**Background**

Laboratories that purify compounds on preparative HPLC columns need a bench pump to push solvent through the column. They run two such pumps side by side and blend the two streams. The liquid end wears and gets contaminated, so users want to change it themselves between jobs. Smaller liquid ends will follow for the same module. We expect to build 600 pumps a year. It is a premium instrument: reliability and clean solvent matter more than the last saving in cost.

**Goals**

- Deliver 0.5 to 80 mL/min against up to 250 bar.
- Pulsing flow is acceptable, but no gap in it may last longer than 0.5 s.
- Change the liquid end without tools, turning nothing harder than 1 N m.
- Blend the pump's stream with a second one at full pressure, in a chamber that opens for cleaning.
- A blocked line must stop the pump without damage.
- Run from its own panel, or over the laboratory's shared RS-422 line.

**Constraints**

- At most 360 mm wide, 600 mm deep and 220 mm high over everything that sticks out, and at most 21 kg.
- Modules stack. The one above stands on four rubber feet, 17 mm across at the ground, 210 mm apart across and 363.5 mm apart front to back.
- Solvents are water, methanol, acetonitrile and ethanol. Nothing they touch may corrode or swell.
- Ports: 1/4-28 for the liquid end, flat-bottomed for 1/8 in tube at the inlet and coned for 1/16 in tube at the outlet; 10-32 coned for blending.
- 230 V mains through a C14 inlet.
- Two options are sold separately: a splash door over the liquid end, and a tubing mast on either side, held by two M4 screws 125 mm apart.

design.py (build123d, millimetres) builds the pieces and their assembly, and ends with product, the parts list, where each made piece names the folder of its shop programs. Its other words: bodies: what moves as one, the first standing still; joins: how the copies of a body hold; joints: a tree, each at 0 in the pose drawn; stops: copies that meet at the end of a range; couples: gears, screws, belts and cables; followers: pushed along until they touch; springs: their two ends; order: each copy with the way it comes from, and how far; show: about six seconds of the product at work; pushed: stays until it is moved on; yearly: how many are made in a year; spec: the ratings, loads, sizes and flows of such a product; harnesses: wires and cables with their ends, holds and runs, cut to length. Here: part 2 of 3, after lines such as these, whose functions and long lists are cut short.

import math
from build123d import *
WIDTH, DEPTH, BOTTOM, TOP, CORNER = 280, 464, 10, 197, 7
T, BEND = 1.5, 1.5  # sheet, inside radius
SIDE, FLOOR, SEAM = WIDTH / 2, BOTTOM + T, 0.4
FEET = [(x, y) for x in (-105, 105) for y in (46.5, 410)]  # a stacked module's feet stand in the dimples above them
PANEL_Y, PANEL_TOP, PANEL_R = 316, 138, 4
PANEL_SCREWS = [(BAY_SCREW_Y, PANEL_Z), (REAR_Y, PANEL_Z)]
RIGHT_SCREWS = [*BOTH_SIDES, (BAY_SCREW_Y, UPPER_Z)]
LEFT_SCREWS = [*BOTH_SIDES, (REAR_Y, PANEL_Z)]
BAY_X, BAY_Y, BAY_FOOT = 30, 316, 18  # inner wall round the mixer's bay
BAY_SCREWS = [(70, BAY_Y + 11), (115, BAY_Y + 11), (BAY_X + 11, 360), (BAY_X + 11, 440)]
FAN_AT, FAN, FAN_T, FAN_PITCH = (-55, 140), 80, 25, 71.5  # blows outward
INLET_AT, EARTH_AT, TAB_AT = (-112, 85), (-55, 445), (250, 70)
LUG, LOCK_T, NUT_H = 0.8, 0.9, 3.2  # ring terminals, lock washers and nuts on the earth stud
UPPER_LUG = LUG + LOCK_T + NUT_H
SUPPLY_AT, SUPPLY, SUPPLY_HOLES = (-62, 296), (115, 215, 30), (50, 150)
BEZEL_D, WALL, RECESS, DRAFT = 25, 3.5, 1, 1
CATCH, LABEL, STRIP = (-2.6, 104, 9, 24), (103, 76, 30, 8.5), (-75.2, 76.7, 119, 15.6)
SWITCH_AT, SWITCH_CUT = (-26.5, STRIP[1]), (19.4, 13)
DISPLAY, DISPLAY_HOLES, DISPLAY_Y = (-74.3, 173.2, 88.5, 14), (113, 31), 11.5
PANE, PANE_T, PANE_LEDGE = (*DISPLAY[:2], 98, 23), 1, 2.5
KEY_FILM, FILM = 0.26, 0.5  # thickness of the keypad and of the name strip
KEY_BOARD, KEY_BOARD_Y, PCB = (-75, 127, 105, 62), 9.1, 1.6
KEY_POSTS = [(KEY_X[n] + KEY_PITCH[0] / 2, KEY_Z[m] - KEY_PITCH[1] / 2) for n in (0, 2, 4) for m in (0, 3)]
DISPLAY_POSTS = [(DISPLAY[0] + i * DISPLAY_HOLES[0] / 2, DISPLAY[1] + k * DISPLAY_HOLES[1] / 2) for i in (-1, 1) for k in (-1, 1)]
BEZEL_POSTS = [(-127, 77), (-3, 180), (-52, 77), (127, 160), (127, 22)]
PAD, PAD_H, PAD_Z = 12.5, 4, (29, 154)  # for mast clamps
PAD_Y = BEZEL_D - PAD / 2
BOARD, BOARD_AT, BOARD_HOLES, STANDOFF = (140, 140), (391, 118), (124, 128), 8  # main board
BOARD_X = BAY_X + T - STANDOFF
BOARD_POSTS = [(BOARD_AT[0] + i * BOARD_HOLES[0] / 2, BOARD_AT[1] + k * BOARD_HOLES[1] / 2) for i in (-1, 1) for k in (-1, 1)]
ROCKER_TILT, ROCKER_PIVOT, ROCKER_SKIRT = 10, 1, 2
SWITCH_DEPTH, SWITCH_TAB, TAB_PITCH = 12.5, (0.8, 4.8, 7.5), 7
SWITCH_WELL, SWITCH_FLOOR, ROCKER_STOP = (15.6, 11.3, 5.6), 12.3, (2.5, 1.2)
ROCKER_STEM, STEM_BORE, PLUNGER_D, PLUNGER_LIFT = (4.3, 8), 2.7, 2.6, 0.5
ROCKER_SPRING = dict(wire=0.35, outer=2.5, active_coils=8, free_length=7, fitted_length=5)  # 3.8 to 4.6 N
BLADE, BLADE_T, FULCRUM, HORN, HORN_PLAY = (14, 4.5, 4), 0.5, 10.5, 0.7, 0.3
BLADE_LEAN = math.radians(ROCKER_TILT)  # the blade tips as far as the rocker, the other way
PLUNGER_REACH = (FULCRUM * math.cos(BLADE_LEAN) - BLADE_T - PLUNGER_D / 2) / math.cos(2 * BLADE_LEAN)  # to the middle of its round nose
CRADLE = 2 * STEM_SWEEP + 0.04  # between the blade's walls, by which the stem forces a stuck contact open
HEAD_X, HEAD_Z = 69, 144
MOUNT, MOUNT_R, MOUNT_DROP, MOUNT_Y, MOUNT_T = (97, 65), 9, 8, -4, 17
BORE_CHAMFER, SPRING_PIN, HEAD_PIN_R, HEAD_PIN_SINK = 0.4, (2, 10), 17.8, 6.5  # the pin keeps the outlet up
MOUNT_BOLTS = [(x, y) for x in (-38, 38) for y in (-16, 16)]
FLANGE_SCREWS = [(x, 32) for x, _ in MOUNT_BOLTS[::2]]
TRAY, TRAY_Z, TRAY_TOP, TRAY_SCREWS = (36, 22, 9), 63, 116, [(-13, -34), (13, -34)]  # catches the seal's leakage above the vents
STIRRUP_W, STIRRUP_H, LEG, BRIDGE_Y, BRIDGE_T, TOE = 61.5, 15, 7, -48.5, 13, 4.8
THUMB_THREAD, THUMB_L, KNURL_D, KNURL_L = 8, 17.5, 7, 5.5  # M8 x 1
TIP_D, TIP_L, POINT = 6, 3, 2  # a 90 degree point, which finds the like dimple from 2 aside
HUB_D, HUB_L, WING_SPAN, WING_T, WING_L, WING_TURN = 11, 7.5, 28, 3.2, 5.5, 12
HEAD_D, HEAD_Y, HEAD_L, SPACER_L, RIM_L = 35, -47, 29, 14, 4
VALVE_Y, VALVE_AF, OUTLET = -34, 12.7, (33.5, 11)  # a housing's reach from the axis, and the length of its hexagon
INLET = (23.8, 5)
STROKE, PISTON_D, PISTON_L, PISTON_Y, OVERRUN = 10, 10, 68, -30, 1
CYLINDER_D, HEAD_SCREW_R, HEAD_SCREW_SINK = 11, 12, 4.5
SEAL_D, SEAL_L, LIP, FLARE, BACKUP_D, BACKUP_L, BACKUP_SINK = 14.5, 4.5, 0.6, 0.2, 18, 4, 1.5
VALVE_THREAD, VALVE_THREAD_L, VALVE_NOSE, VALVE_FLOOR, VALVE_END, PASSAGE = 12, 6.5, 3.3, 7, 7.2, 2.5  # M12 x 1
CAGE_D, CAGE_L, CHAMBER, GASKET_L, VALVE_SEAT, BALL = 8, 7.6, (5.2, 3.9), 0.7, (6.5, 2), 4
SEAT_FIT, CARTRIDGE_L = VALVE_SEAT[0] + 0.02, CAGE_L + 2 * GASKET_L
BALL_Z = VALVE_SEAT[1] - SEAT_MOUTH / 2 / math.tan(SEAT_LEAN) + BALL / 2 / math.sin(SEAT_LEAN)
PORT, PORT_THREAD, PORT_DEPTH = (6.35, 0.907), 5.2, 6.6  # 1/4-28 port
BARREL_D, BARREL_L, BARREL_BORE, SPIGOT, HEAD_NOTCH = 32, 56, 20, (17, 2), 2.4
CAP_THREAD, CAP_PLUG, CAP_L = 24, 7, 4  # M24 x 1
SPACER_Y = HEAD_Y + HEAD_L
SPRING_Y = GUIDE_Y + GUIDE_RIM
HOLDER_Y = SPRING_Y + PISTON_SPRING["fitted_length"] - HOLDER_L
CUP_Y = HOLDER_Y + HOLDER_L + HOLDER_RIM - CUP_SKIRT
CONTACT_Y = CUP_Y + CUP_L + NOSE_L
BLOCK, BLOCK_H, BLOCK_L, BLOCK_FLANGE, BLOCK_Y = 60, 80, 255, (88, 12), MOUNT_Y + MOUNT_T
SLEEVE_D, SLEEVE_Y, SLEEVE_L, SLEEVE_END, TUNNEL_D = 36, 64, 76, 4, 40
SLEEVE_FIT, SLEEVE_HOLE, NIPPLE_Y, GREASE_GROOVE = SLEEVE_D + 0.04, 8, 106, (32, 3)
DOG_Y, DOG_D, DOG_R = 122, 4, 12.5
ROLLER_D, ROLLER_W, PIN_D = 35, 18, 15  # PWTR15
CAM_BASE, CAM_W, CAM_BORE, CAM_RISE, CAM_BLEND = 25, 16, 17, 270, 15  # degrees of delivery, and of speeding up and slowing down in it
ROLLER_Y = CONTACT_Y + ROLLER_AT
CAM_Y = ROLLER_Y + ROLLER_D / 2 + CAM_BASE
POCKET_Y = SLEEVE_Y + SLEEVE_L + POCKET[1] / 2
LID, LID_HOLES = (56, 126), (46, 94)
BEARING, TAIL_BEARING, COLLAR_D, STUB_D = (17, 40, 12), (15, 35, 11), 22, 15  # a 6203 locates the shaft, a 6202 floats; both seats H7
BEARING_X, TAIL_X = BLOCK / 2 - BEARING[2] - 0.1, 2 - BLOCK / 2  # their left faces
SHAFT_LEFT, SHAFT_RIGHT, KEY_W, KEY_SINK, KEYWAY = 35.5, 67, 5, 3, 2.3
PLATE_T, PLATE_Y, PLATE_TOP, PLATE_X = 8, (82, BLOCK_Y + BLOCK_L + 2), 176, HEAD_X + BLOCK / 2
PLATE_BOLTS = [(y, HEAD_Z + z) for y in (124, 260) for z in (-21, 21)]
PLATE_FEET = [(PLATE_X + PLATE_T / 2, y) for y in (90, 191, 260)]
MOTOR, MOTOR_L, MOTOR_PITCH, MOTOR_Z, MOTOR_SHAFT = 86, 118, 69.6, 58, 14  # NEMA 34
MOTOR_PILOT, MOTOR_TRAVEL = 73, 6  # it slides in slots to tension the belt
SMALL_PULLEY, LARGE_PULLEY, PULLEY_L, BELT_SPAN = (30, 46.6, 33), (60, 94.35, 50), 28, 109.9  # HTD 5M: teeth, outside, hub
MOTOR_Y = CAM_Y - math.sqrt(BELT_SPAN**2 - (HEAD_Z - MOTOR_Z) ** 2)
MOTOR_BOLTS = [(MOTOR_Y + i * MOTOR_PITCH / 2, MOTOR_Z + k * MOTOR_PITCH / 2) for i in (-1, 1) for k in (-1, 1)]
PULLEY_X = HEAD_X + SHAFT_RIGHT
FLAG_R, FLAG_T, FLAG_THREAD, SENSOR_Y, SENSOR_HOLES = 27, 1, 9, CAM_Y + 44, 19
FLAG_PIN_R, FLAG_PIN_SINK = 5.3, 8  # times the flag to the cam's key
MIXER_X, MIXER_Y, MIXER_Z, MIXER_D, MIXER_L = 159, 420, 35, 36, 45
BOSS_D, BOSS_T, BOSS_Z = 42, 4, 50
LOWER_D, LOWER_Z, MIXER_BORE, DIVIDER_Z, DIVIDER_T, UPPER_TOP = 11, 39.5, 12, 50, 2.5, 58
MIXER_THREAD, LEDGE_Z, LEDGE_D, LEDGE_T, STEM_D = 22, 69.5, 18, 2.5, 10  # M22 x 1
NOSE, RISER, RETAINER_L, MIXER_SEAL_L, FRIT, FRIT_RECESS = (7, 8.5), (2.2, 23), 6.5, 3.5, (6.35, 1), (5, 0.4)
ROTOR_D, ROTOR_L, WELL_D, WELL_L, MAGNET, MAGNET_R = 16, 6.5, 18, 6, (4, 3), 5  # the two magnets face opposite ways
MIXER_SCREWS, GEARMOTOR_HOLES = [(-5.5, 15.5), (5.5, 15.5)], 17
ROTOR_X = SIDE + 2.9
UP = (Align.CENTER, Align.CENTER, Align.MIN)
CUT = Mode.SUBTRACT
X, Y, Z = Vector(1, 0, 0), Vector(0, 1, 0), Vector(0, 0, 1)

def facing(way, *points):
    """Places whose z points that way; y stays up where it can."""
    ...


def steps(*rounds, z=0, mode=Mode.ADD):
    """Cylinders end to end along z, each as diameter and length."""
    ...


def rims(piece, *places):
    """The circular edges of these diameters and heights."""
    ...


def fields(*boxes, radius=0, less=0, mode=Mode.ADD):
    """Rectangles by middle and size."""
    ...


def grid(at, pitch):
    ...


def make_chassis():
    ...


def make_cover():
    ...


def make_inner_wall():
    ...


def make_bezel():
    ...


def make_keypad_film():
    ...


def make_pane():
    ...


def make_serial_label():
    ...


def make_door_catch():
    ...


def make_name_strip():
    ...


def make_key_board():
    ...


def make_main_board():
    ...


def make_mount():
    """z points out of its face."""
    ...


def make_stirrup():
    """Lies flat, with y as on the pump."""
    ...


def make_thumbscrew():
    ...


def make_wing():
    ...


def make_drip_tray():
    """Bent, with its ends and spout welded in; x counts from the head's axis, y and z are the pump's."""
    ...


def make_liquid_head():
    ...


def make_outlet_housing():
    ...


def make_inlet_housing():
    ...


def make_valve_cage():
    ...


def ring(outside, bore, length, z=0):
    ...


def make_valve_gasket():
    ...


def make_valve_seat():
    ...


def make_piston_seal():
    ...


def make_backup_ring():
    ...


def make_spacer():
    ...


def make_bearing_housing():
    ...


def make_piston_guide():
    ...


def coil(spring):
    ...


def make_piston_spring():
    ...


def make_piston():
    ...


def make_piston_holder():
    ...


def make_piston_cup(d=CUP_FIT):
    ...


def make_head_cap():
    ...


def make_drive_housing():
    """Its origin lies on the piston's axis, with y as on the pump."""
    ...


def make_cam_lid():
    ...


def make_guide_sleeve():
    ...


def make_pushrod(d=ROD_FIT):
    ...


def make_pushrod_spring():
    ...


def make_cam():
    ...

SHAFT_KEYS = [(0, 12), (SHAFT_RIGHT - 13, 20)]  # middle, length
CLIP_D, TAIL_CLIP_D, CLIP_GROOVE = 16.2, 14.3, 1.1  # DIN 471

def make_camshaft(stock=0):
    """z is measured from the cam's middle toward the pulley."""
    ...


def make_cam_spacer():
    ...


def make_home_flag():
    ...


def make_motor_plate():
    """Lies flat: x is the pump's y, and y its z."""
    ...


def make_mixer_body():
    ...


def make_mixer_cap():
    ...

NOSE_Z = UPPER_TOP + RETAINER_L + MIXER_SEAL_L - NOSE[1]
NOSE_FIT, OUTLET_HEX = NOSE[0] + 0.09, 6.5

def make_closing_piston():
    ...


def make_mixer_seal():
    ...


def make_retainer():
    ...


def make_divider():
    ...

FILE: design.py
def make_mixer_boss():
    with BuildPart() as boss:
        steps((BOSS_D, BOSS_T))
        chamfer(rims(boss, (BOSS_D, BOSS_T)), 0.5)
        steps((24, 2.7), (WELL_D, BOSS_T), mode=CUT)
        with Locations(*MIXER_SCREWS):
            Hole(4.5 / 2)
    return boss.part


def make_magnet_rotor():
    with BuildPart() as rotor:
        add(ring(ROTOR_D, 4, ROTOR_L))
        with Locations((-MAGNET_R, 0, ROTOR_L), (MAGNET_R, 0, ROTOR_L)):
            Hole(MAGNET[0] / 2 + 0.05, MAGNET[1])
        with Locations(*facing(Y, (0, ROTOR_D / 2, ROTOR_L / 2))):
            Hole(3 / 2, ROTOR_D / 2)
    return rotor.part


def make_mixer_panel():
    """Lies flat: x is the pump's y, and y its z."""
    with BuildPart() as panel:
        with BuildSketch() as outline:
            fields(((PANEL_Y + DEPTH) / 2, (BOTTOM + PANEL_TOP) / 2, DEPTH - PANEL_Y, PANEL_TOP - BOTTOM))
            fillet(outline.vertices().group_by(Axis.X)[0].sort_by(Axis.Y)[-1], PANEL_R)
            with Locations(*PANEL_SCREWS):
                Circle(5.5 / 2, mode=CUT)
            with Locations((MIXER_Y, BOSS_Z)):
                Circle(7.2 / 2, mode=CUT)
                with GridLocations(GEARMOTOR_HOLES, 1, 2, 1):
                    Circle(3.4 / 2, mode=CUT)
                with Locations(*MIXER_SCREWS):
                    Circle(4.5 / 2, mode=CUT)
        extrude(amount=T)
    return panel.part


# ---- Bought parts


def pan_screw(d, length, head, height):
    with BuildPart() as screw:
        steps((d, length), (head, height), z=-length)
        fillet(rims(screw, (head, height)), 0.6 * height)
        with Locations((0, 0, height)):
            Box(0.55 * head, 0.12 * head, height, mode=CUT)
            Box(0.12 * head, 0.55 * head, height, mode=CUT)
    return screw.part


def socket_screw(d, length, head, sunk=False):
    with BuildPart() as screw:
        steps((d, length), z=-length)
        if sunk:
            with Locations((0, 0, (d - head) / 2)):
                Cone(d / 2, head / 2, (head - d) / 2, align=UP)
        elif head:
            steps((head, d))
        with BuildSketch(screw.faces().sort_by(Axis.Z)[-1]):
            RegularPolygon(d * (0.38 if head else 0.25), 6, major_radius=False)
        extrude(amount=-d / 2, mode=CUT)
    return screw.part


def make_dog_screw():
    with BuildPart() as screw:
        add(socket_screw(6, 22, 0))
        steps((DOG_D, 3), z=-25)
    return screw.part


def nut(d, flats, height):
    with BuildPart() as part:
        with BuildSketch():
            RegularPolygon(flats / 2, 6, major_radius=False)
            Circle(d / 2, mode=CUT)
        extrude(amount=height)
    return part.part


def rod(d, length):
    with BuildPart() as part:
        steps((d, length))
    return part.part


def shaft_key(length):
    with BuildPart() as key:
        with BuildSketch(Plane.YZ):
            SlotOverall(length, KEY_W, rotation=90)
        extrude(amount=KEY_W)
    return key.part


def split_ring(outside, bore, length, gap):
    with BuildPart() as part:
        add(ring(outside, bore, length))
        Box(gap, outside, length, align=(Align.CENTER, Align.MIN, Align.MIN), mode=CUT)
    return part.part


def make_grease_nipple():
    with BuildPart() as nipple:
        add(nut(2, 7, 3))
        steps((6, 5.5), (4.9, 6), (6.5, 4.5), z=-5.5)
        chamfer(rims(nipple, (6.5, 10.5)), 1.6)
        Hole(1)
    return nipple.part


def make_foot():
    with BuildPart() as foot:
        Cone(8.5, 10, BOTTOM, align=UP)
        fillet(foot.edges().group_by(Axis.Z)[0], 1)
        steps((9, BOTTOM - 2.8), (4.3, 2.8), mode=CUT)
    return foot.part


def make_motor():
    with BuildPart() as motor:
        with BuildSketch() as flange:
            Rectangle(MOTOR, MOTOR)
            chamfer(flange.vertices(), 6)
        extrude(amount=-MOTOR_L)
        steps((MOTOR_PILOT, 2))
        with GridLocations(MOTOR_PITCH, MOTOR_PITCH, 2, 2):
            Hole(6.5 / 2)
        with BuildSketch(Plane.XY.offset(-9)):  # room for the screws' heads
            with GridLocations(MOTOR, MOTOR, 2, 2):
                RectangleRounded(30, 30, 6.8)
        extrude(amount=-MOTOR_L, mode=CUT)
        steps((MOTOR_SHAFT + 0.1, 10), z=-8, mode=CUT)
    return motor.part


def make_motor_shaft():
    with BuildPart() as shaft:
        steps((MOTOR_SHAFT, 45), z=-8)
        with Locations((MOTOR_SHAFT / 2 - KEY_SINK, 0, 24)):
            add(shaft_key(20), mode=CUT)
    return shaft.part


def pulley(size, bore, flanged=False):
    """Its hub and set screw lie at +z."""
    teeth, outside, hub = size
    with BuildPart() as wheel:
        with BuildSketch():
            Circle(outside / 2)
            with PolarLocations(outside / 2 - 0.6, teeth):
                Circle(1.55, mode=CUT)
        extrude(amount=20)
        steps((hub, PULLEY_L))
        if flanged:
            steps((outside + 4.5, 1.5), (hub, 17), (outside + 4.5, 1.5))
        Hole(bore / 2)
        with Locations((bore / 2, 0, 0)):
            Box(2 * KEYWAY, KEY_W, PULLEY_L, align=UP, mode=CUT)
        with Locations(*facing(Y, (0, hub / 2, PULLEY_L - 4))):
            Hole(5 / 2, hub / 2)
    return wheel.part


def make_belt():
    lean = math.asin((LARGE_PULLEY[1] - SMALL_PULLEY[1]) / 2 / BELT_SPAN)
    with BuildPart() as belt:
        for more, mode in ((1.75, Mode.ADD), (0, CUT)):
            small, large = SMALL_PULLEY[1] / 2 + more, LARGE_PULLEY[1] / 2 + more
            out = Vector(-math.sin(lean), math.cos(lean))
            a, b = out * small, out * large + X * BELT_SPAN
            with BuildSketch():
                with BuildLine():
                    Line(a, b)
                    ThreePointArc(b, (BELT_SPAN + large, 0), (b.X, -b.Y))
                    Line((b.X, -b.Y), (a.X, -a.Y))
                    ThreePointArc((a.X, -a.Y), (-small, 0), a)
                make_face()
            extrude(amount=7.5, both=True, mode=mode)
    return belt.part


def make_roller_core():
    with BuildPart() as core:
        steps((24, 0.45), (20, ROLLER_W + 0.1), (24, 0.45), z=-ROLLER_W / 2 - 0.5)
        Hole(PIN_D / 2)
    return core.part


def make_sensor():
    """A forked light barrier; the fork opens toward +x."""
    with BuildPart() as sensor:
        Box(7, SENSOR_HOLES + 6.5, 2.5, align=UP)
        with Locations((10, 0, 0)):
            Box(28, 7, 12, align=UP)
        with Locations((20, 0, 3.5)):
            Box(10, 7, 5, align=UP, mode=CUT)
        with GridLocations(1, SENSOR_HOLES, 1, 2):
            Hole(3.2 / 2)
    return sensor.part


def make_supply():
    """Its terminals lie at +y, under a guard."""
    width, length, height = SUPPLY
    with BuildPart() as supply:
        Box(width, length, height, align=UP)
        with Locations((0, length / 2, 17)):
            Box(width, 34, 9, align=UP, mode=CUT)
        with Locations(*facing(-Z, *[(x, y, 0) for x, y in grid((0, 0), SUPPLY_HOLES)])):
            Hole(2, 4.5)
        with Locations((0, -8, height)):
            with GridLocations(10, 1, 10, 1):
                Box(4, 170, 3, mode=CUT)
    return supply.part


def make_inlet():
    with BuildPart() as inlet:
        with BuildSketch():
            RectangleRounded(31, 36, 2)
        extrude(amount=3)
        with BuildSketch():
            RectangleRounded(27.1, 31.6, 2.3)
        extrude(amount=-24)
        with BuildSketch(Plane.XZ):  # snaps
            Polygon((13.25, -T - 0.1), (14.5, -T - 0.1), (13.25, -T - 7), align=None)
            mirror(about=Plane.YZ)
        extrude(amount=4, both=True)
        with BuildSketch(Plane.XY.offset(3)):  # C14
            Polygon((-12.3, -3.3), (12.3, -3.3), (12.3, 8.3), (7.3, 13.3), (-7.3, 13.3), (-12.3, 8.3), align=None)
        extrude(amount=-16.5, mode=CUT)
        with BuildSketch(Plane.XY.offset(3)):  # fuse drawer
            fields((0, -10.2, 24, 8))
            fields((0, -10.2, 23, 7), mode=CUT)
        extrude(amount=-1.5, mode=CUT)
        with Locations((-7, 3, -14), (7, 3, -14), (0, 7, -14)):
            Box(2, 4, 15.5, align=UP)
        with Locations((-7, 3, -32), (7, 3, -32), (0, 7, -32)):
            Box(0.8, 6.3, 8, align=UP)
    return inlet.part


def make_earth_tab():
    with BuildPart() as blade:
        with BuildSketch(Plane.XZ):
            fields((0, -6, 0.8, 12), (4, -0.4, 8, 0.8))
        extrude(amount=6.3 / 2, both=True)
    return blade.part


def switch_ledges(start, end, depth):
    """Two ledges on the switch's floor, sloped like what tips onto them about that depth."""
    with BuildSketch() as ledges:
        tops = [(x, -depth - x * math.tan(BLADE_LEAN)) for x in (end, start)]
        Polygon((start, -SWITCH_FLOOR), (end, -SWITCH_FLOOR), *tops, align=None)
        mirror(about=Plane.YZ)
    return ledges.sketch


def make_switch():
    (length, width, depth), half = SWITCH_WELL, SWITCH_TAB[0] / 2
    section = Plane((0, 0, ROCKER_PIVOT), X, -Y)
    with BuildPart() as switch:
        Box(21, 15, 2, align=UP)
        chamfer(switch.edges().group_by(Axis.Z)[-1], 0.5)
        with Locations((0, 0, -SWITCH_DEPTH)):
            Box(18.9, 12.7, SWITCH_DEPTH, align=UP)
        with BuildSketch(Plane.XZ):  # snaps
            Polygon((9.4, -2.4), (10.2, -2.9), (9.4, -8), align=None)
            mirror(about=Plane.YZ)
        extrude(amount=2.8, both=True)
        with Locations((0, 0, ROCKER_PIVOT)):
            Box(length, width, 2 * depth, mode=CUT)
            Box(length, SWITCH_TAB[1], 2 * SWITCH_FLOOR, mode=CUT)  # contact chamber
            Cylinder(0.65, 12.2, rotation=(90, 0, 0), mode=CUT)
        with Locations(*[(x, 0, -SWITCH_DEPTH - SWITCH_TAB[2]) for x in (0, TAB_PITCH)]):
            Box(*SWITCH_TAB, align=UP)
        with BuildSketch(section):  # the middle tab ends in the blade's fulcrum, the outer in the fixed contact; a rest lies opposite
            Polygon((-half, -SWITCH_FLOOR), (half, -SWITCH_FLOOR), (half, -FULCRUM - half), (0, -FULCRUM), (-half, -FULCRUM - half), align=None)
            add(switch_ledges(TAB_PITCH - half, length / 2, FULCRUM - (BLADE[2] - BLADE_T) / math.cos(BLADE_LEAN)))
        extrude(amount=SWITCH_TAB[1] / 2, both=True)
        with Locations((0, 0, ROCKER_PIVOT - FULCRUM)):  # two horns keep the blade on its fulcrum
            with GridLocations(1, SWITCH_TAB[1], 1, 2):
                Box(SWITCH_TAB[0], 2 * HORN, 2 * HORN)
        with BuildSketch(section.offset(-width / 2), section.offset(width / 2 - ROCKER_STOP[1])):  # the rocker's stops
            add(switch_ledges(length / 2 - ROCKER_STOP[0], length / 2, ROCKER_SKIRT / math.cos(BLADE_LEAN)))
        extrude(amount=ROCKER_STOP[1])
    return switch.part


def make_rocker():
    with BuildPart() as rocker:
        with BuildSketch(Plane.XZ):
            Circle(7.6)
            Polygon((0, 1.6), (8, 3.2), (8, -ROCKER_SKIRT), (-8, -ROCKER_SKIRT), (-8, 3.2), align=None, mode=Mode.INTERSECT)
        extrude(amount=5.5, both=True)
        Cylinder(0.6, 12.1, rotation=(90, 0, 0))
        steps(ROCKER_STEM, z=-ROCKER_STEM[1])  # holds spring and plunger
        steps((STEM_BORE, ROCKER_STEM[1]), z=-ROCKER_STEM[1], mode=CUT)
    return rocker.part


def make_rocker_plunger():
    with BuildPart() as plunger:
        Cylinder(PLUNGER_D / 2, PLUNGER_REACH - ROCKER_SPRING["fitted_length"], align=UP)
        Sphere(PLUNGER_D / 2)
    return plunger.part


def make_contact_blade():
    """A strip bent to a cradle for the plunger, with an arm to each side."""
    length, width, height = BLADE
    with BuildPart() as blade:
        with BuildSketch(Plane.XZ):
            fields((0, height / 2, CRADLE + 2 * BLADE_T, height), (0, height - BLADE_T / 2, length, BLADE_T))
            fields((0, height / 2 + BLADE_T, CRADLE, height), mode=CUT)
        extrude(amount=width / 2, both=True)
        with GridLocations(1, SWITCH_TAB[1], 1, 2):
            Box(SWITCH_TAB[0] + HORN_PLAY, 2 * HORN + HORN_PLAY, BLADE_T, align=UP, mode=CUT)
    return blade.part


def make_fan_frame():
    with BuildPart() as frame:
        with BuildSketch():
            RectangleRounded(FAN, FAN, 3.5)
            Circle(38.2, mode=CUT)
            with GridLocations(FAN_PITCH, FAN_PITCH, 2, 2):
                Circle(4.3 / 2, mode=CUT)
        extrude(amount=FAN_T)
        with BuildSketch():
            Circle(17.5)
            fields((0, 0, FAN, 4), (0, 0, 4, FAN))
        extrude(amount=3)
        steps((3, 15))
    return frame.part


def make_fan_rotor():
    with BuildPart() as rotor:
        steps((35, 21), z=3.4)
        with PolarLocations(26, 7):
            with Locations((0, 0, 14)):
                Box(20, 22, 1.2, rotation=(40, 0, 0))
        steps((3.06, 15), mode=CUT)
    return rotor.part


def make_display():
    """24 x 2 characters, with a serial adapter behind; z = 0 is the front of its board."""
    with BuildPart() as display:
        with BuildSketch():
            Rectangle(118, 36)
            with GridLocations(*DISPLAY_HOLES, 2, 2):
                Circle(2.5 / 2, mode=CUT)
        extrude(amount=-PCB)
        Box(99, 25, 7.8, align=UP)
        with Locations((-15, 2, -PCB - 5)):
            Box(42, 19, 5, align=UP)
    return display.part


def make_gearmotor():
    with BuildPart() as motor:
        steps((24.4, 31), (25, 19), (7, 2.5), z=-50)
        steps((4.06, 8), z=-5, mode=CUT)
        with GridLocations(GEARMOTOR_HOLES, 1, 2, 1):
            Hole(3 / 2, 5)
    return motor.part


def make_gearmotor_shaft():
    with BuildPart() as shaft:
        steps((4, 15), z=-5)
        with Locations((0, 2, 3)):
            Box(4, 1, 8, align=UP, mode=CUT)
    return shaft.part


def make_stirrer():
    with BuildPart() as stirrer:
        Cylinder(1.5, 10, rotation=(0, 90, 0))
        fillet(stirrer.edges().filter_by(GeomType.CIRCLE), 1.2)
    return stirrer.part


def seal_spring(bore, rod):
    with BuildPart() as spring:
        Torus((bore + rod) / 4, (bore - rod) / 4 - LIP + 0.02)
    return spring.part


# ---- Places


def axial(y):
    """On the piston's axis, z to the rear."""
    return Location((HEAD_X, y, HEAD_Z), (-90, 0, 0))


def across(x, y=CAM_Y, z=HEAD_Z):
    """On a shaft across the pump, z to the right."""
    return Plane((x, y, z), Y, X).location


def on_front(x, z, y):
    return Plane((x, y, z), X, -Y).location


def on_mixer(z):
    return Pos(MIXER_X, MIXER_Y, z)


def on_valve(z):
    return Pos(HEAD_X, VALVE_Y, HEAD_Z + z)


GASKET_Z = (VALVE_FLOOR, -VALVE_FLOOR - CARTRIDGE_L)  # outlet, inlet
SEAL_Y = SPACER_Y - BACKUP_SINK - SEAL_L
THUMB_Y = HEAD_Y + POINT
EARTH_LOCKS = (FLOOR + LUG, FLOOR + UPPER_LUG + 2 * LUG)
BELT_X = PULLEY_X - PULLEY_L + 10
BELT_TURN = math.degrees(math.atan2(HEAD_Z - MOTOR_Z, CAM_Y - MOTOR_Y))
REAR_FAN = Plane((FAN_AT[0], DEPTH - T, FAN_AT[1]), X, -Y).location
PULLEY_KEY_X = HEAD_X + SHAFT_KEYS[1][0]
ROCKER_OFF = on_front(*SWITCH_AT, RECESS - ROCKER_PIVOT) * Rot(0, ROCKER_TILT, 0)
BLADE_OFF = on_front(*SWITCH_AT, RECESS - ROCKER_PIVOT + FULCRUM) * Rot(0, -ROCKER_TILT, 0)
PLUNGER_SEAT = ROCKER_OFF * Pos(0, 0, -ROCKER_SPRING["fitted_length"])

if __name__ == "__main__":
    m3, m4, m5 = pan_screw(3, 6, 5.6, 2.4), pan_screw(4, 8, 8, 3.1), pan_screw(5, 6, 9.5, 3.7)
    m3_long, m4_short, m4_long = pan_screw(3, 8, 5.6, 2.4), pan_screw(4, 5, 8, 3.1), pan_screw(4, 10, 8, 3.1)
    bezel_screw, fan_screw = pan_screw(4.2, 13, 8, 3.1), pan_screw(4.8, 9.5, 9.5, 3.7)
    key_screw, display_screw = pan_screw(2.9, 8, 5.5, 2.4), pan_screw(2.2, 6.5, 4, 1.6)
    mount_bolt, plate_bolt, motor_bolt = socket_screw(6, 20, 10), socket_screw(6, 20, 13.4, True), socket_screw(6, 25, 10)
    m4_nut, m6_nut, washer, lock_washer = nut(4, 7, NUT_H), nut(6, 10, 5.2), ring(12, 6.4, 1.6), split_ring(7.6, 4.1, LOCK_T, 0.4)
    head_screw, mixer_screw = socket_screw(4, 45, 7), socket_screw(4, 10, 7)
    foot, insert, standoff, long_key = make_foot(), ring(5, 4, 4, z=-4), ring(4.2, 3, STANDOFF), shaft_key(20)
    flange_screw, spring_pin = pan_screw(4, 16, 8, 3.1), split_ring(SPRING_PIN[0], 1.2, SPRING_PIN[1], 0.24)
    cage, seat, gasket = make_valve_cage(), make_valve_seat(), make_valve_gasket()
    ball, magnet, stirrer = Sphere(BALL / 2), rod(*MAGNET), make_stirrer()
    assembly = Compound(children=[
        make_chassis(),  # Chassis-1
        make_cover(),  # Cover-1
        make_inner_wall(),  # Inner wall-1
        make_bezel(),  # Bezel-1
        on_front(0, 0, RECESS) * make_keypad_film(),  # Keypad film-1
        on_front(*PANE[:2], RECESS + PANE_T) * make_pane(),  # Pane-1
        on_front(0, 0, RECESS) * make_name_strip(),  # Name strip-1
        on_front(*LABEL[:2], RECESS + FILM) * make_serial_label(),  # Serial label-1
        on_front(*CATCH[:2], RECESS) * make_door_catch(),  # Door catch-1
        on_front(*KEY_BOARD[:2], KEY_BOARD_Y + PCB) * make_key_board(),  # Key board-1
        on_front(*DISPLAY[:2], DISPLAY_Y) * make_display(),  # Display-1
        on_front(*SWITCH_AT, RECESS) * make_switch(),  # Switch-1
        ROCKER_OFF * make_rocker(),  # Rocker-1
        PLUNGER_SEAT * coil(ROCKER_SPRING),  # Rocker spring-1
        ROCKER_OFF * Pos(0, 0, -PLUNGER_REACH) * make_rocker_plunger(),  # Rocker plunger-1
        BLADE_OFF * make_contact_blade(),  # Contact blade-1
        *[place * insert for side in (-1, 1) for place in facing(X * side, *[(side * (SIDE + PAD_H - 0.1), PAD_Y, z) for z in PAD_Z])],  # Insert
        *[place * key_screw for place in facing(Y, *[(x, KEY_BOARD_Y + PCB, z) for x, z in KEY_POSTS])],  # Key board screw
        *[place * display_screw for place in facing(Y, *[(x, DISPLAY_Y + PCB, z) for x, z in DISPLAY_POSTS])],  # Display screw
        *[place * bezel_screw for place in facing(Y, *[(x, BEZEL_D + T, z) for x, z in BEZEL_POSTS])],  # Bezel screw
        *[place * m5 for place in facing(X, *[(SIDE, y, z) for y, z in RIGHT_SCREWS])],  # Cover screw
        *[place * m5 for place in facing(-X, *[(-SIDE, y, z) for y, z in LEFT_SCREWS])],  # Cover screw
        *[place * m5 for place in facing(X, *[(SIDE, y, z) for y, z in PANEL_SCREWS])],  # Panel screw
        *[Pos(x, y, 0) * foot for x, y in FEET],  # Foot
        *[place * m4 for place in facing(-Z, *[(x, y, BOTTOM - 2.8) for x, y in FEET])],  # Foot screw
        *[place * m4 for place in facing(-Z, *[(x, y, BOTTOM) for x, y in BAY_SCREWS])],  # Wall screw
        *[place * m4_long for place in facing(-Z, *[(x, y, BOTTOM) for x, y in PLATE_FEET])],  # Drive screw
        *[place * m4_short for place in facing(-Z, *[(x, y, BOTTOM) for x, y in grid(SUPPLY_AT, SUPPLY_HOLES)])],  # Supply screw
        Pos(*SUPPLY_AT, FLOOR) * make_supply(),  # Power supply-1
        facing(Y, (INLET_AT[0], DEPTH, INLET_AT[1]))[0] * make_inlet(),  # Mains inlet-1
        Pos(*EARTH_AT, BOTTOM) * rod(4, 15),  # Earth stud-1
        *[Pos(*EARTH_AT, z) * lock_washer for z in EARTH_LOCKS],  # Lock washer
        *[Pos(*EARTH_AT, z + LOCK_T) * m4_nut for z in EARTH_LOCKS],  # Earth nut
        facing(-X, (T - SIDE, *TAB_AT))[0] * make_earth_tab(),  # Earth tab-1
        REAR_FAN * make_fan_frame(),  # Fan-1
        REAR_FAN * make_fan_rotor(),  # Fan rotor-1
        *[place * fan_screw for place in facing(Y, *[(x, DEPTH, z) for x, z in grid(FAN_AT, (FAN_PITCH, FAN_PITCH))])],  # Fan screw
        facing(-X, (BOARD_X, *BOARD_AT))[0] * make_main_board(),  # Main board-1
        *[place * standoff for place in facing(-X, *[(BAY_X + T, y, z) for y, z in BOARD_POSTS])],  # Standoff
        *[place * m3 for place in facing(-X, *[(BOARD_X - PCB, y, z) for y, z in BOARD_POSTS])],  # Board screw
        Pos(HEAD_X, 0, HEAD_Z) * make_drive_housing(),  # Drive housing-1
        Pos(HEAD_X, POCKET_Y, HEAD_Z + BLOCK_H / 2) * make_cam_lid(),  # Cam lid-1
        *[Pos(x, y, HEAD_Z + BLOCK_H / 2 + T) * m3_long for x, y in grid((HEAD_X, POCKET_Y), LID_HOLES)],  # Lid screw
        *[on_front(HEAD_X + x, HEAD_Z + z, BLOCK_Y) * flange_screw for x, z in FLANGE_SCREWS],  # Flange screw
        facing(-X, (HEAD_X - BLOCK / 2, NIPPLE_Y, HEAD_Z))[0] * make_grease_nipple(),  # Grease nipple-1
        axial(SLEEVE_Y) * make_guide_sleeve(),  # Guide sleeve-1
        axial(CONTACT_Y) * make_pushrod(),  # Pushrod-1
        axial(SLEEVE_Y + SLEEVE_END) * make_pushrod_spring(),  # Pushrod spring-1
        across(HEAD_X - 15, ROLLER_Y) * rod(PIN_D + 0.01, 30),  # Roller pin-1
        across(HEAD_X, ROLLER_Y) * make_roller_core(),  # Roller core-1
        across(HEAD_X - ROLLER_W / 2, ROLLER_Y) * ring(ROLLER_D, 20.06, ROLLER_W),  # Roller-1
        facing(-X, (HEAD_X - DOG_R - 25, DOG_Y, HEAD_Z))[0] * make_dog_screw(),  # Guide screw-1
        facing(-X, (HEAD_X - BLOCK / 2, DOG_Y, HEAD_Z))[0] * m6_nut,  # Guide nut-1
        across(HEAD_X) * make_cam(),  # Cam-1
        across(HEAD_X) * make_camshaft(),  # Camshaft-1
        across(HEAD_X + SHAFT_KEYS[0][0], CAM_Y + CAM_BORE / 2 - KEY_SINK) * shaft_key(SHAFT_KEYS[0][1]),  # Cam key-1
        across(HEAD_X + TAIL_X + TAIL_BEARING[2]) * make_cam_spacer(),  # Cam spacer-1
        across(HEAD_X + BEARING_X) * ring(24.4, BEARING[0], BEARING[2]),  # Bearing inner-1
        across(HEAD_X + BEARING_X) * ring(BEARING[1], 24.5, BEARING[2]),  # Bearing outer-1
        across(HEAD_X + BEARING_X + BEARING[2]) * split_ring(20.8, CLIP_D, 1, 2),  # Circlip-1
        across(HEAD_X + TAIL_X) * ring(21.4, TAIL_BEARING[0], TAIL_BEARING[2]),  # Tail bearing inner-1
        across(HEAD_X + TAIL_X) * ring(TAIL_BEARING[1], 21.5, TAIL_BEARING[2]),  # Tail bearing outer-1
        across(HEAD_X + TAIL_X - 1) * split_ring(18.7, TAIL_CLIP_D, 1, 2),  # Tail circlip-1
        across(HEAD_X - SHAFT_LEFT + FLAG_PIN_SINK - SPRING_PIN[1], CAM_Y + FLAG_PIN_R) * spring_pin,  # Locating pin-1
        across(HEAD_X - SHAFT_LEFT - FLAG_T) * make_home_flag(),  # Home flag-1
        facing(-X, (HEAD_X - SHAFT_LEFT - FLAG_T, CAM_Y, HEAD_Z))[0] * m4,  # Flag screw-1
        facing(-X, (HEAD_X - BLOCK / 2, SENSOR_Y, HEAD_Z))[0] * make_sensor(),  # Home sensor-1
        *[place * m3_long for place in facing(-X, *[(HEAD_X - BLOCK / 2 - 2.5, SENSOR_Y, HEAD_Z + k * SENSOR_HOLES / 2) for k in (-1, 1)])],  # Sensor screw
        across(PLATE_X, 0, 0) * make_motor_plate(),  # Motor plate-1
        *[across(PLATE_X + PLATE_T, y, z) * plate_bolt for y, z in PLATE_BOLTS],  # Plate bolt
        across(PLATE_X, MOTOR_Y, MOTOR_Z) * make_motor(),  # Motor-1
        across(PLATE_X, MOTOR_Y, MOTOR_Z) * make_motor_shaft(),  # Motor shaft-1
        *[place * motor_bolt for place in facing(-X, *[(PLATE_X - 9, y, z) for y, z in MOTOR_BOLTS])],  # Motor bolt
        *[across(PLATE_X + PLATE_T, y, z) * washer for y, z in MOTOR_BOLTS],  # Motor washer
        *[across(PLATE_X + PLATE_T + 1.6, y, z) * m6_nut for y, z in MOTOR_BOLTS],  # Motor nut
        across(PULLEY_KEY_X, MOTOR_Y + MOTOR_SHAFT / 2 - KEY_SINK, MOTOR_Z) * long_key,  # Pulley key-1
        across(PULLEY_KEY_X, CAM_Y + STUB_D / 2 - KEY_SINK) * long_key,  # Pulley key-2
        across(PULLEY_X - PULLEY_L, MOTOR_Y, MOTOR_Z) * pulley(SMALL_PULLEY, MOTOR_SHAFT, flanged=True),  # Motor pulley-1
        across(PULLEY_X - PULLEY_L) * pulley(LARGE_PULLEY, STUB_D),  # Cam pulley-1
        *[Pos(PULLEY_X - 4, y, z + d / 2 + 8) * socket_screw(5, 8, 0) for y, z, d in ((MOTOR_Y, MOTOR_Z, MOTOR_SHAFT), (CAM_Y, HEAD_Z, STUB_D))],  # Pulley screw
        across(BELT_X, MOTOR_Y, MOTOR_Z) * Rot(0, 0, BELT_TURN) * make_belt(),  # Belt-1
        on_front(HEAD_X, HEAD_Z, MOUNT_Y) * make_mount(),  # Mount-1
        on_front(HEAD_X, HEAD_Z - HEAD_PIN_R, HEAD_PIN_SINK) * Rot(0, 0, 180) * spring_pin,  # Locating pin-2
        *[place * mount_bolt for place in facing(Y, *[(HEAD_X + x, BEZEL_D, HEAD_Z + z) for x, z in MOUNT_BOLTS])],  # Mount bolt
        Pos(HEAD_X, 0, HEAD_Z) * make_stirrup(),  # Stirrup-1
        on_front(HEAD_X, HEAD_Z, THUMB_Y) * make_thumbscrew(),  # Thumbscrew-1
        on_front(HEAD_X, HEAD_Z, THUMB_Y - THUMB_L) * Rot(0, 0, -WING_TURN) * make_wing(),  # Wing-1
        Pos(HEAD_X, 0, 0) * make_drip_tray(),  # Drip tray-1
        *[on_front(HEAD_X + x, HEAD_Z + z, MOUNT_Y - T) * m4 for x, z in TRAY_SCREWS],  # Tray screw
        axial(HEAD_Y) * make_liquid_head(),  # Liquid head-1
        on_valve(VALVE_END) * Rot(0, 0, 15) * make_outlet_housing(),  # Outlet housing-1
        on_valve(-VALVE_END) * Rot(180, 0, 0) * make_inlet_housing(),  # Inlet housing-1
        *[on_valve(z + up) * gasket for up in (0, GASKET_L + CAGE_L) for z in GASKET_Z],  # Valve gasket
        *[on_valve(z + GASKET_L) * cage for z in GASKET_Z],  # Valve cage
        *[on_valve(z + GASKET_L) * seat for z in GASKET_Z],  # Valve seat
        *[on_valve(z + GASKET_L + BALL_Z) * ball for z in GASKET_Z],  # Valve ball
        axial(SEAL_Y) * make_piston_seal(),  # Piston seal-1

        axial(SEAL_Y + 1.6) * seal_spring(SEAL_D, PISTON_D),  # Piston seal spring-1
        axial(SPACER_Y - BACKUP_SINK) * make_backup_ring(),  # Backup ring-1
        axial(SPACER_Y) * make_spacer(),  # Spacer-1
        axial(-RIM_L) * make_bearing_housing(),  # Bearing housing-1
        *[on_front(HEAD_X + k * HEAD_SCREW_R, HEAD_Z, HEAD_Y + HEAD_SCREW_SINK) * head_screw for k in (-1, 1)],  # Head screw
        axial(-RIM_L) * make_piston_guide(),  # Piston guide-1
        axial(SPRING_Y) * make_piston_spring(),  # Piston spring-1
        axial(PISTON_Y) * make_piston(),  # Piston-1
        axial(HOLDER_Y) * make_piston_holder(),  # Piston holder-1
        axial(CUP_Y) * make_piston_cup(),  # Piston cup-1
        axial(BARREL_L - CAP_PLUG) * make_head_cap(),  # Head cap-1
        across(SIDE - T, 0, 0) * make_mixer_panel(),  # Mixer panel-1
        across(SIDE, MIXER_Y, BOSS_Z) * make_mixer_boss(),  # Mixer boss-1
        across(SIDE - T, MIXER_Y, BOSS_Z) * make_gearmotor(),  # Mixer motor-1
        across(SIDE - T, MIXER_Y, BOSS_Z) * make_gearmotor_shaft(),  # Mixer shaft-1
        *[across(SIDE, MIXER_Y + k * GEARMOTOR_HOLES / 2, BOSS_Z) * pan_screw(3, 5, 5.6, 2.4) for k in (-1, 1)],  # Mixer motor screw
        across(ROTOR_X, MIXER_Y, BOSS_Z) * make_magnet_rotor(),  # Magnet rotor-1
        *[across(ROTOR_X + ROTOR_L - MAGNET[1], MIXER_Y + k * MAGNET_R, BOSS_Z) * magnet for k in (-1, 1)],  # Magnet
        Pos(ROTOR_X + ROTOR_L / 2, MIXER_Y, BOSS_Z + 6.5) * socket_screw(3, 5, 0),  # Rotor screw-1
        on_mixer(0) * make_mixer_body(),  # Mixer body-1
        *[place * mixer_screw for place in facing(-X, *[(SIDE - T, MIXER_Y + y, BOSS_Z + z) for y, z in MIXER_SCREWS])],  # Mixer screw
        *[on_mixer(z + 1.5) * stirrer for z in (LOWER_Z, DIVIDER_Z + DIVIDER_T)],  # Stirrer
        on_mixer(DIVIDER_Z) * make_divider(),  # Divider-1
        on_mixer(0) * make_closing_piston(),  # Closing piston-1
        on_mixer(UPPER_TOP + RETAINER_L) * make_mixer_seal(),  # Mixer seal-1
        on_mixer(UPPER_TOP + RETAINER_L + 0.9) * seal_spring(MIXER_BORE, NOSE_FIT),  # Mixer seal spring-1
        on_mixer(NOSE_Z - FRIT[1]) * rod(*FRIT),  # Frit-1
        on_mixer(UPPER_TOP) * make_retainer(),  # Retainer-1
        on_mixer(0) * make_mixer_cap(),  # Mixer cap-1
    ])


# ---- The product


def copies(name, count, first=1):
    return [f"{name}-{n}" for n in range(first, first + count)]


def one(*names):
    return [f"{name}-1" for name in names]


def put(names, way, travel, **more):
    return {"put": one(names) if isinstance(names, str) else names, "from": list(way), "travel": travel, **more}


def group(name, first, *then):
    return {"group": name, "steps": [{"put": one(first) if isinstance(first, str) else first}, *then]}


def thread(male, d, pitch, start, end):
    return {"male": male, "d": d, "pitch": pitch, "from": start, "to": end}


def valve_threads(length):
    return [thread(True, VALVE_THREAD, 1, [0, 0, VALVE_NOSE], [0, 0, VALVE_NOSE + VALVE_THREAD_L]),
            thread(False, *PORT, [0, 0, length], [0, 0, length - PORT_THREAD])]


def made(name, material, finish, **more):
    return {name: {"folder": name.lower().replace(" ", "_"), "material": material, "finish": finish, **more}}


def bought(name, material, finish, grams, **more):
    return {"bought": name, "material": material, "finish": finish, "grams": grams, **more}


WHITE, GREY, STEEL, TAN = "#e9eaea paint", "#b4b8c2 plastic", "stainless steel", "#d9cfb4 plastic"
STAINLESS = "stainless steel 316"
STEPPER = "hybrid stepper motor NEMA 34, 86 x 118, 6 A, 0.6 ohm, 6 mH, 8.5 N m, shaft 14 with keyway"
ROCKER = "snap-in mains rocker switch 21 x 15, 1-pole, 250 V 6 A, 3 N (spring of free length 7, 1.9 N/mm)"
AXIAL_FAN, TRACK_ROLLER = "axial fan 80 x 80 x 25, 12 V 2 W, 64 m3/h", "sealed yoke track roller PWTR15-2RS, 15 x 35 x 19"
GEARMOTOR = "gear motor 25 mm, 12 V 1.5 W, 400 rpm, D shaft 4"
VALVE_AT, AXIS_AT = VALVE_Y - HEAD_Y, [HEAD_X, 0, HEAD_Z]

PIECES = {
    **made("Chassis", "galvanised steel DX51D", "zinc steel"),
    **made("Inner wall", "galvanised steel DX51D", "zinc steel"),
    **made("Cover", "steel DC01", WHITE),
    **made("Mixer panel", "steel DC01", WHITE),
    **made("Bezel", "PBT V0", WHITE),
    **made("Keypad film", "PET", GREY, flexible=True),
    **made("Name strip", "PET", GREY),
    **made("Serial label", "PET", "#a9c8cc plastic"),
    **made("Pane", "PET", "clear"),
    **made("Door catch", "stainless steel 430", "#7d858c paint"),
    **made("Key board", "FR4", "green"),
    **made("Main board", "FR4", "green"),
    **made("Drive housing", "aluminium 6061-T6", "aluminium"),
    **made("Cam lid", "galvanised steel DX51D", "zinc steel"),
    **made("Motor plate", "aluminium 6061-T6", "aluminium"),
    **made("Guide sleeve", "bronze CuSn12", "bronze"),
    **made("Pushrod", "alloy steel 42CrMo4", "ground steel"),
    **made("Pushrod spring", "spring steel", "steel"),
    **made("Cam", "case-hardening steel 16MnCr5", "ground steel"),
    **made("Camshaft", "alloy steel 42CrMo4", "blackened steel"),
    **made("Cam spacer", "free-cutting steel 11SMnPb30", "blackened steel"),
    **made("Home flag", "stainless steel 304", STEEL),
    **made("Mount", "stainless steel 303", STEEL),
    **made("Stirrup", "stainless steel 17-4PH", STEEL, threads=[thread(False, THUMB_THREAD, 1, [0, BRIDGE_Y - BRIDGE_T, 0], [0, BRIDGE_Y, 0])]),
    **made("Thumbscrew", "stainless steel 303", STEEL, threads=[thread(True, THUMB_THREAD, 1, [0, 0, TIP_L], [0, 0, THUMB_L - 2])]),
    **made("Wing", "acetal (POM)", "#e6e3d2 plastic"),
    **made("Drip tray", "stainless steel 304", STEEL),
    **made("Liquid head", STAINLESS, STEEL,
           threads=[thread(False, VALVE_THREAD, 1, [0, k * HEAD_D / 2, VALVE_AT], [0, k * (VALVE_FLOOR + 2), VALVE_AT]) for k in (-1, 1)]),
    **made("Outlet housing", STAINLESS, STEEL, threads=valve_threads(OUTLET[0] - VALVE_END)),
    **made("Inlet housing", STAINLESS, STEEL, threads=valve_threads(INLET[0] - VALVE_END)),
    **made("Valve cage", STAINLESS, STEEL),
    **made("Valve gasket", "PEEK", TAN),
    **made("Valve seat", "crystal sapphire", "clear"),
    **made("Piston seal", "UHMW-PE", "white plastic", flexible=True),  # only its lips bend
    **made("Backup ring", "PEEK", TAN),
    **made("Spacer", "PEEK", TAN),
    **made("Bearing housing", STAINLESS, STEEL, threads=[thread(False, CAP_THREAD, 1, [0, 0, RIM_L + BARREL_L], [0, 0, RIM_L + BARREL_L - CAP_PLUG - 2])]),
    **made("Head cap", "stainless steel 303", STEEL, threads=[thread(True, CAP_THREAD, 1, [0, 0, 0], [0, 0, CAP_PLUG - 2])]),
    **made("Piston guide", "PEEK", TAN),
    **made("Piston spring", "stainless steel 304", STEEL),
    **made("Piston", "ceramic ZrO2", "white"),
    **made("Piston holder", STAINLESS, STEEL),
    **made("Piston cup", "stainless steel 420", STEEL),
    **made("Mixer body", STAINLESS, STEEL, threads=[thread(False, MIXER_THREAD, 1, [0, 0, MIXER_Z + MIXER_L], [0, 0, LEDGE_Z + 2])]),
    **made("Mixer cap", "stainless steel 303", STEEL, threads=[thread(True, MIXER_THREAD, 1, [0, 0, LEDGE_Z + LEDGE_T], [0, 0, MIXER_Z + MIXER_L - 1.5])]),
    **made("Closing piston", STAINLESS, STEEL),
    **made("Mixer seal", "PTFE", "white plastic", flexible=True),  # only its lips bend
    **made("Retainer", "PEEK", TAN),
    **made("Divider", "PEEK", TAN),
    **made("Mixer boss", "acetal (POM)", "white plastic"),
    **made("Magnet rotor", "aluminium 6061-T6", "aluminium"),
    **{name: {"bought": size} for name, size in {
        "Cover screw": "ISO7045 M5x6", "Panel screw": "ISO7045 M5x6", "Flag screw": "ISO7045 M4x8", "Foot screw": "ISO7045 M4x8",
        "Wall screw": "ISO7045 M4x8", "Drive screw": "ISO7045 M4x10", "Supply screw": "ISO7045 M4x5", "Board screw": "ISO7045 M3x6",
        "Sensor screw": "ISO7045 M3x8", "Mixer motor screw": "ISO7045 M3x5", "Bezel screw": "TAPPING 4.2x13", "Fan screw": "TAPPING 4.8x9.5",
        "Key board screw": "TAPPING 2.9x8", "Display screw": "TAPPING 2.2x6.5", "Mount bolt": "ISO4762 M6x20", "Plate bolt": "ISO10642 M6x20",
        "Motor bolt": "ISO4762 M6x25", "Motor washer": "ISO7089 M6", "Motor nut": "ISO4032 M6", "Rotor screw": "ISO4026 M3x5",
        "Lid screw": "ISO7045 M3x8", "Flange screw": "ISO7045 M4x16", "Tail bearing inner": "BEARING 6202", "Tail bearing outer": "BEARING 6202",
        "Guide nut": "ISO4032 M6", "Earth nut": "ISO4032 M4", "Earth stud": "STUD M4x15", "Standoff": "STANDOFF M3x8", "Insert": "INSERT M4x4",
        "Bearing inner": "BEARING 6203", "Bearing outer": "BEARING 6203", "Magnet": "MAGNET 4x3", "Pulley screw": "ISO4026 M5x8"}.items()},
    "Head screw": {"bought": "ISO4762 M4x45", "material": STAINLESS, "finish": STEEL},  # A4-80
    "Mixer screw": {"bought": "ISO4762 M4x10", "material": STAINLESS, "finish": STEEL},
    "Tray screw": {"bought": "ISO7045 M4x8", "material": STAINLESS, "finish": STEEL},
    "Earth tab": bought("weld tab 6.3 x 0.8, angled", "steel DC01", "nickel", 0.8),
    "Foot": bought("screw-on rubber foot 20 x 10 with steel washer, M4", "rubber", "black rubber", 3.4),
    "Display": bought("character LCD module 2402, 24 x 2, 118 x 36, 5 V 0.5 W, backlit, I2C", "glass", "#35502f plastic", 55),
    "Switch": bought(ROCKER, "pa66", "black plastic", 2.4),
    "Rocker": bought(ROCKER, "pa66", "black plastic", 0.9),
    "Rocker spring": bought(ROCKER, "spring steel", "steel", 0.05),
    "Rocker plunger": bought(ROCKER, "pa66", "white plastic", 0.03),
    "Contact blade": bought(ROCKER, "brass C260", "silver", 0.35),
    "Mains inlet": bought("IEC appliance inlet C14, 10 A, with fuse, snap-in, 1.5 mm panel", "pa6", "black plastic", 17),  # slow 5 A fuse
    "Power supply": bought("enclosed switching power supply 230 V to 48 V 200 W, 215 x 115 x 30", "aluminium", "aluminium", 660,
                           threads=[thread(False, 4, 0.7, [x, y, 0], [x, y, 4.5]) for x, y in grid((0, 0), SUPPLY_HOLES)]),  # trimmed to 45 V: room for what the motor feeds back
    "Fan": bought(AXIAL_FAN, "pbt, glass-filled", "black plastic", 44),
    "Fan rotor": bought(AXIAL_FAN, "pbt, glass-filled", "dark grey plastic", 30),
    "Motor": bought(STEPPER, "steel", "black paint", 3750),
    "Motor shaft": bought(STEPPER, "stainless steel 303", "ground steel", 48),
    "Motor pulley": bought("timing pulley HTD 5M, 30 teeth, 15 mm belt, bore 14, keyway", "aluminium 6061", "aluminium", 96,
                           threads=[thread(False, 5, 0.8, [0, SMALL_PULLEY[2] / 2, PULLEY_L - 4], [0, MOTOR_SHAFT / 2, PULLEY_L - 4])]),
    "Cam pulley": bought("timing pulley HTD 5M, 60 teeth, 15 mm belt, no flanges, bore 15, keyway", "aluminium 6061", "aluminium", 400,
                         threads=[thread(False, 5, 0.8, [0, LARGE_PULLEY[2] / 2, PULLEY_L - 4], [0, STUB_D / 2, PULLEY_L - 4])]),
    "Belt": bought("timing belt round-tooth 5 mm, 15 wide, endless, 450 long, 90 teeth", "rubber", "black rubber", 23, flexible=True),
    "Pulley key": bought("round-ended key DIN 6885, 5 x 5 x 20", "steel C45", "steel", 3.7),
    "Cam key": bought("round-ended key DIN 6885, 5 x 5 x 12", "steel C45", "steel", 2.1),
    "Circlip": bought("shaft circlip DIN 471 17 x 1, groove 16.2 x 1.1", "spring steel", "blackened steel", 0.8, flexible=True),
    "Tail circlip": bought("shaft circlip DIN 471 15 x 1, groove 14.3 x 1.1", "spring steel", "blackened steel", 0.7, flexible=True),
    "Locating pin": bought("slotted spring pin ISO 8752 2 x 10, stainless", "stainless spring steel 301", STEEL, 0.15),
    "Lock washer": bought("spring lock washer M4, DIN 127 B, 4.1 x 7.6 x 0.9", "zinc steel", "zinc steel", 0.2),
    "Grease nipple": bought("straight lubricating nipple M6 x 1, hexagon 7", "zinc steel", "zinc steel", 3, threads=[thread(True, 6, 1, [0, 0, -5.5], [0, 0, 0])]),
    "Roller": bought(TRACK_ROLLER, "bearing steel 100Cr6", "ground steel", 78),
    "Roller core": bought(TRACK_ROLLER, "bearing steel 100Cr6", "ground steel", 21),
    "Roller pin": bought("hardened dowel pin 15 m6 x 30, steel", "hardened steel", "ground steel", 41),
    "Guide screw": bought("dog point set screw ISO 4028 M6 x 25", "steel 45H", "blackened steel", 4, threads=[thread(True, 6, 1, [0, 0, 0], [0, 0, -22])]),
    "Home sensor": bought("slotted photo sensor, 5 mm gap, 5 V, with leads", "pbt", "black plastic", 4),
    "Valve ball": bought("ruby ball 4, grade 25", "ruby", "#b0203a plastic", 0.13),
    "Piston seal spring": bought("canted coil seal spring 12.2 x 1.1", "nickel alloy C-276", STEEL, 0.1),
    "Mixer seal spring": bought("canted coil seal spring 9.5 x 1.3", "nickel alloy C-276", STEEL, 0.05),
    "Frit": bought("porous frit 6.35 x 1, 10 um", STAINLESS, STEEL, 0.2),
    "Stirrer": bought("PTFE-coated magnetic stir bar 10 x 3", "PTFE", "white plastic", 0.2),
    "Mixer motor": bought(GEARMOTOR, "steel", "zinc steel", 85,
                          threads=[thread(False, 3, 0.5, [k * GEARMOTOR_HOLES / 2, 0, 0], [k * GEARMOTOR_HOLES / 2, 0, -5]) for k in (-1, 1)]),
    "Mixer shaft": bought(GEARMOTOR, "steel", "steel", 2),
}

# Flag, pulley, rotor, motor and drive screws go in with thread locker; the cam's pocket, the pushrod and the piston cup are greased.
ORDER = [
    {"put": one("Chassis")},
    put("Earth stud", -Z, 15),
    put(copies("Foot", 4), -Z, 10), put(copies("Foot screw", 4), -Z, 20),
    put("Mains inlet", Y, 40), put("Lock washer", Z, 15), put("Earth nut", Z, 15),
    put("Power supply", Z, 200), put(copies("Supply screw", 4), -Z, 15), put(["Lock washer-2"], Z, 200), put(["Earth nut-2"], Z, 200),
    put(one("Fan", "Fan rotor"), Z, 110), put(copies("Fan screw", 4), Y, 15),
    group("drive", "Drive housing", put("Guide sleeve", -Y, 130),
          group("mount", "Mount", put(["Locating pin-2"], -Y, 25)), put(["@mount"], -Y, 20), put(copies("Mount bolt", 4), Y, 28),
          {"put": one("Pushrod spring"), "path": [[0, 80, 0], [0, 0, 60]]},
          group("follower", "Pushrod", put(one("Roller", "Roller core"), Y, 40), put("Roller pin", X, 35)),
          {"put": ["@follower"], "path": [[0, 69.5, 0], [0, 0, 60]]},
          put("Guide screw", -X, 25), put("Guide nut", -X, 12), put("Grease nipple", -X, 10), put("Cam", Z, 80),
          group("camshaft", "Camshaft", put("Cam key", Y, 10), put("Locating pin", -X, 12),
                put(one("Bearing inner", "Bearing outer"), X, 55), put("Circlip", X, 40)),
          put(["@camshaft"], X, 70), put("Cam spacer", -X, 35),
          put(one("Tail bearing inner", "Tail bearing outer"), -X, 25), put("Tail circlip", -X, 12),
          put("Cam lid", Z, 10), put(copies("Lid screw", 4), Z, 12),
          put("Home flag", -X, 10), put("Flag screw", -X, 15), put("Home sensor", Y, 35), put(copies("Sensor screw", 2), -X, 20),
          put("Motor plate", X, 45), put(copies("Plate bolt", 4), X, 25),
          put(one("Motor", "Motor shaft"), -X, 110), put(copies("Motor bolt", 4), -X, 130),
          put(copies("Motor washer", 4), X, 12), put(copies("Motor nut", 4), X, 12),
          put(copies("Pulley key", 2), Y, 8), put("Cam pulley", X, 32),
          group("belt", "Motor pulley", {"put": one("Belt"), "path": [[0, MOTOR_Y - CAM_Y, MOTOR_Z - HEAD_Z], [30, 0, 0]]}),
          put(["@belt"], X, 32), put(copies("Pulley screw", 2), Z, 22)),
    {"put": ["@drive"], "path": [[0, -8, 0], [0, 0, 200]]}, put(copies("Flange screw", 2), -Y, 20), put(copies("Drive screw", 3), -Z, 15),
    group("wall", "Inner wall", put(copies("Standoff", 4), X, 12), put("Main board", -X, 25), put(copies("Board screw", 4), -X, 12)),
    {"put": ["@wall"], "path": [[0, -12, 0], [0, 0, 200]]}, put(copies("Wall screw", 4), -Z, 15),
    group("bezel", "Bezel", put(copies("Insert", 2), -X, 10), put(copies("Insert", 2, 3), X, 10),
          put("Pane", -Y, 10), put(one("Keypad film", "Name strip", "Serial label", "Door catch"), -Y, 10),
          put(one("Switch", "Rocker", "Rocker spring", "Rocker plunger", "Contact blade"), -Y, 25),
          put("Key board", Y, 30), put(copies("Key board screw", 6), Y, 25), put("Display", Y, 30), put(copies("Display screw", 4), Y, 25)),
    put(["@bezel"], -Y, 50), put(copies("Bezel screw", 5), Y, 16),
    group("cover", "Cover", put("Earth tab", -Z, 15)),
    put(["@cover"], Z, 200), put(copies("Cover screw", 5), X, 12), put(copies("Cover screw", 5, 6), -X, 12),
    group("mixer", "Mixer panel", put(one("Mixer motor", "Mixer shaft"), -X, 15), put(copies("Mixer motor screw", 2), X, 12),
          put("Magnet rotor", X, 12), put("Rotor screw", Z, 10), put(copies("Magnet", 2), X, 6),
          put("Mixer boss", X, 15), put("Mixer body", X, 15), put(copies("Mixer screw", 2), -X, 60),
          put("Stirrer", Z, 45), put("Divider", Z, 35), put(["Stirrer-2"], Z, 35),
          group("closure", "Closing piston", put("Mixer seal", -Z, 10), put("Mixer seal spring", -Z, 10), put("Frit", -Z, 5), put("Retainer", -Z, 8)),
          put(["@closure"], Z, 25), put("Mixer cap", Z, 30)),
    put(["@mixer"], X, 60), put(copies("Panel screw", 2), X, 12),
    put("Drip tray", -Y, 30), put(copies("Tray screw", 2), -Y, 15),
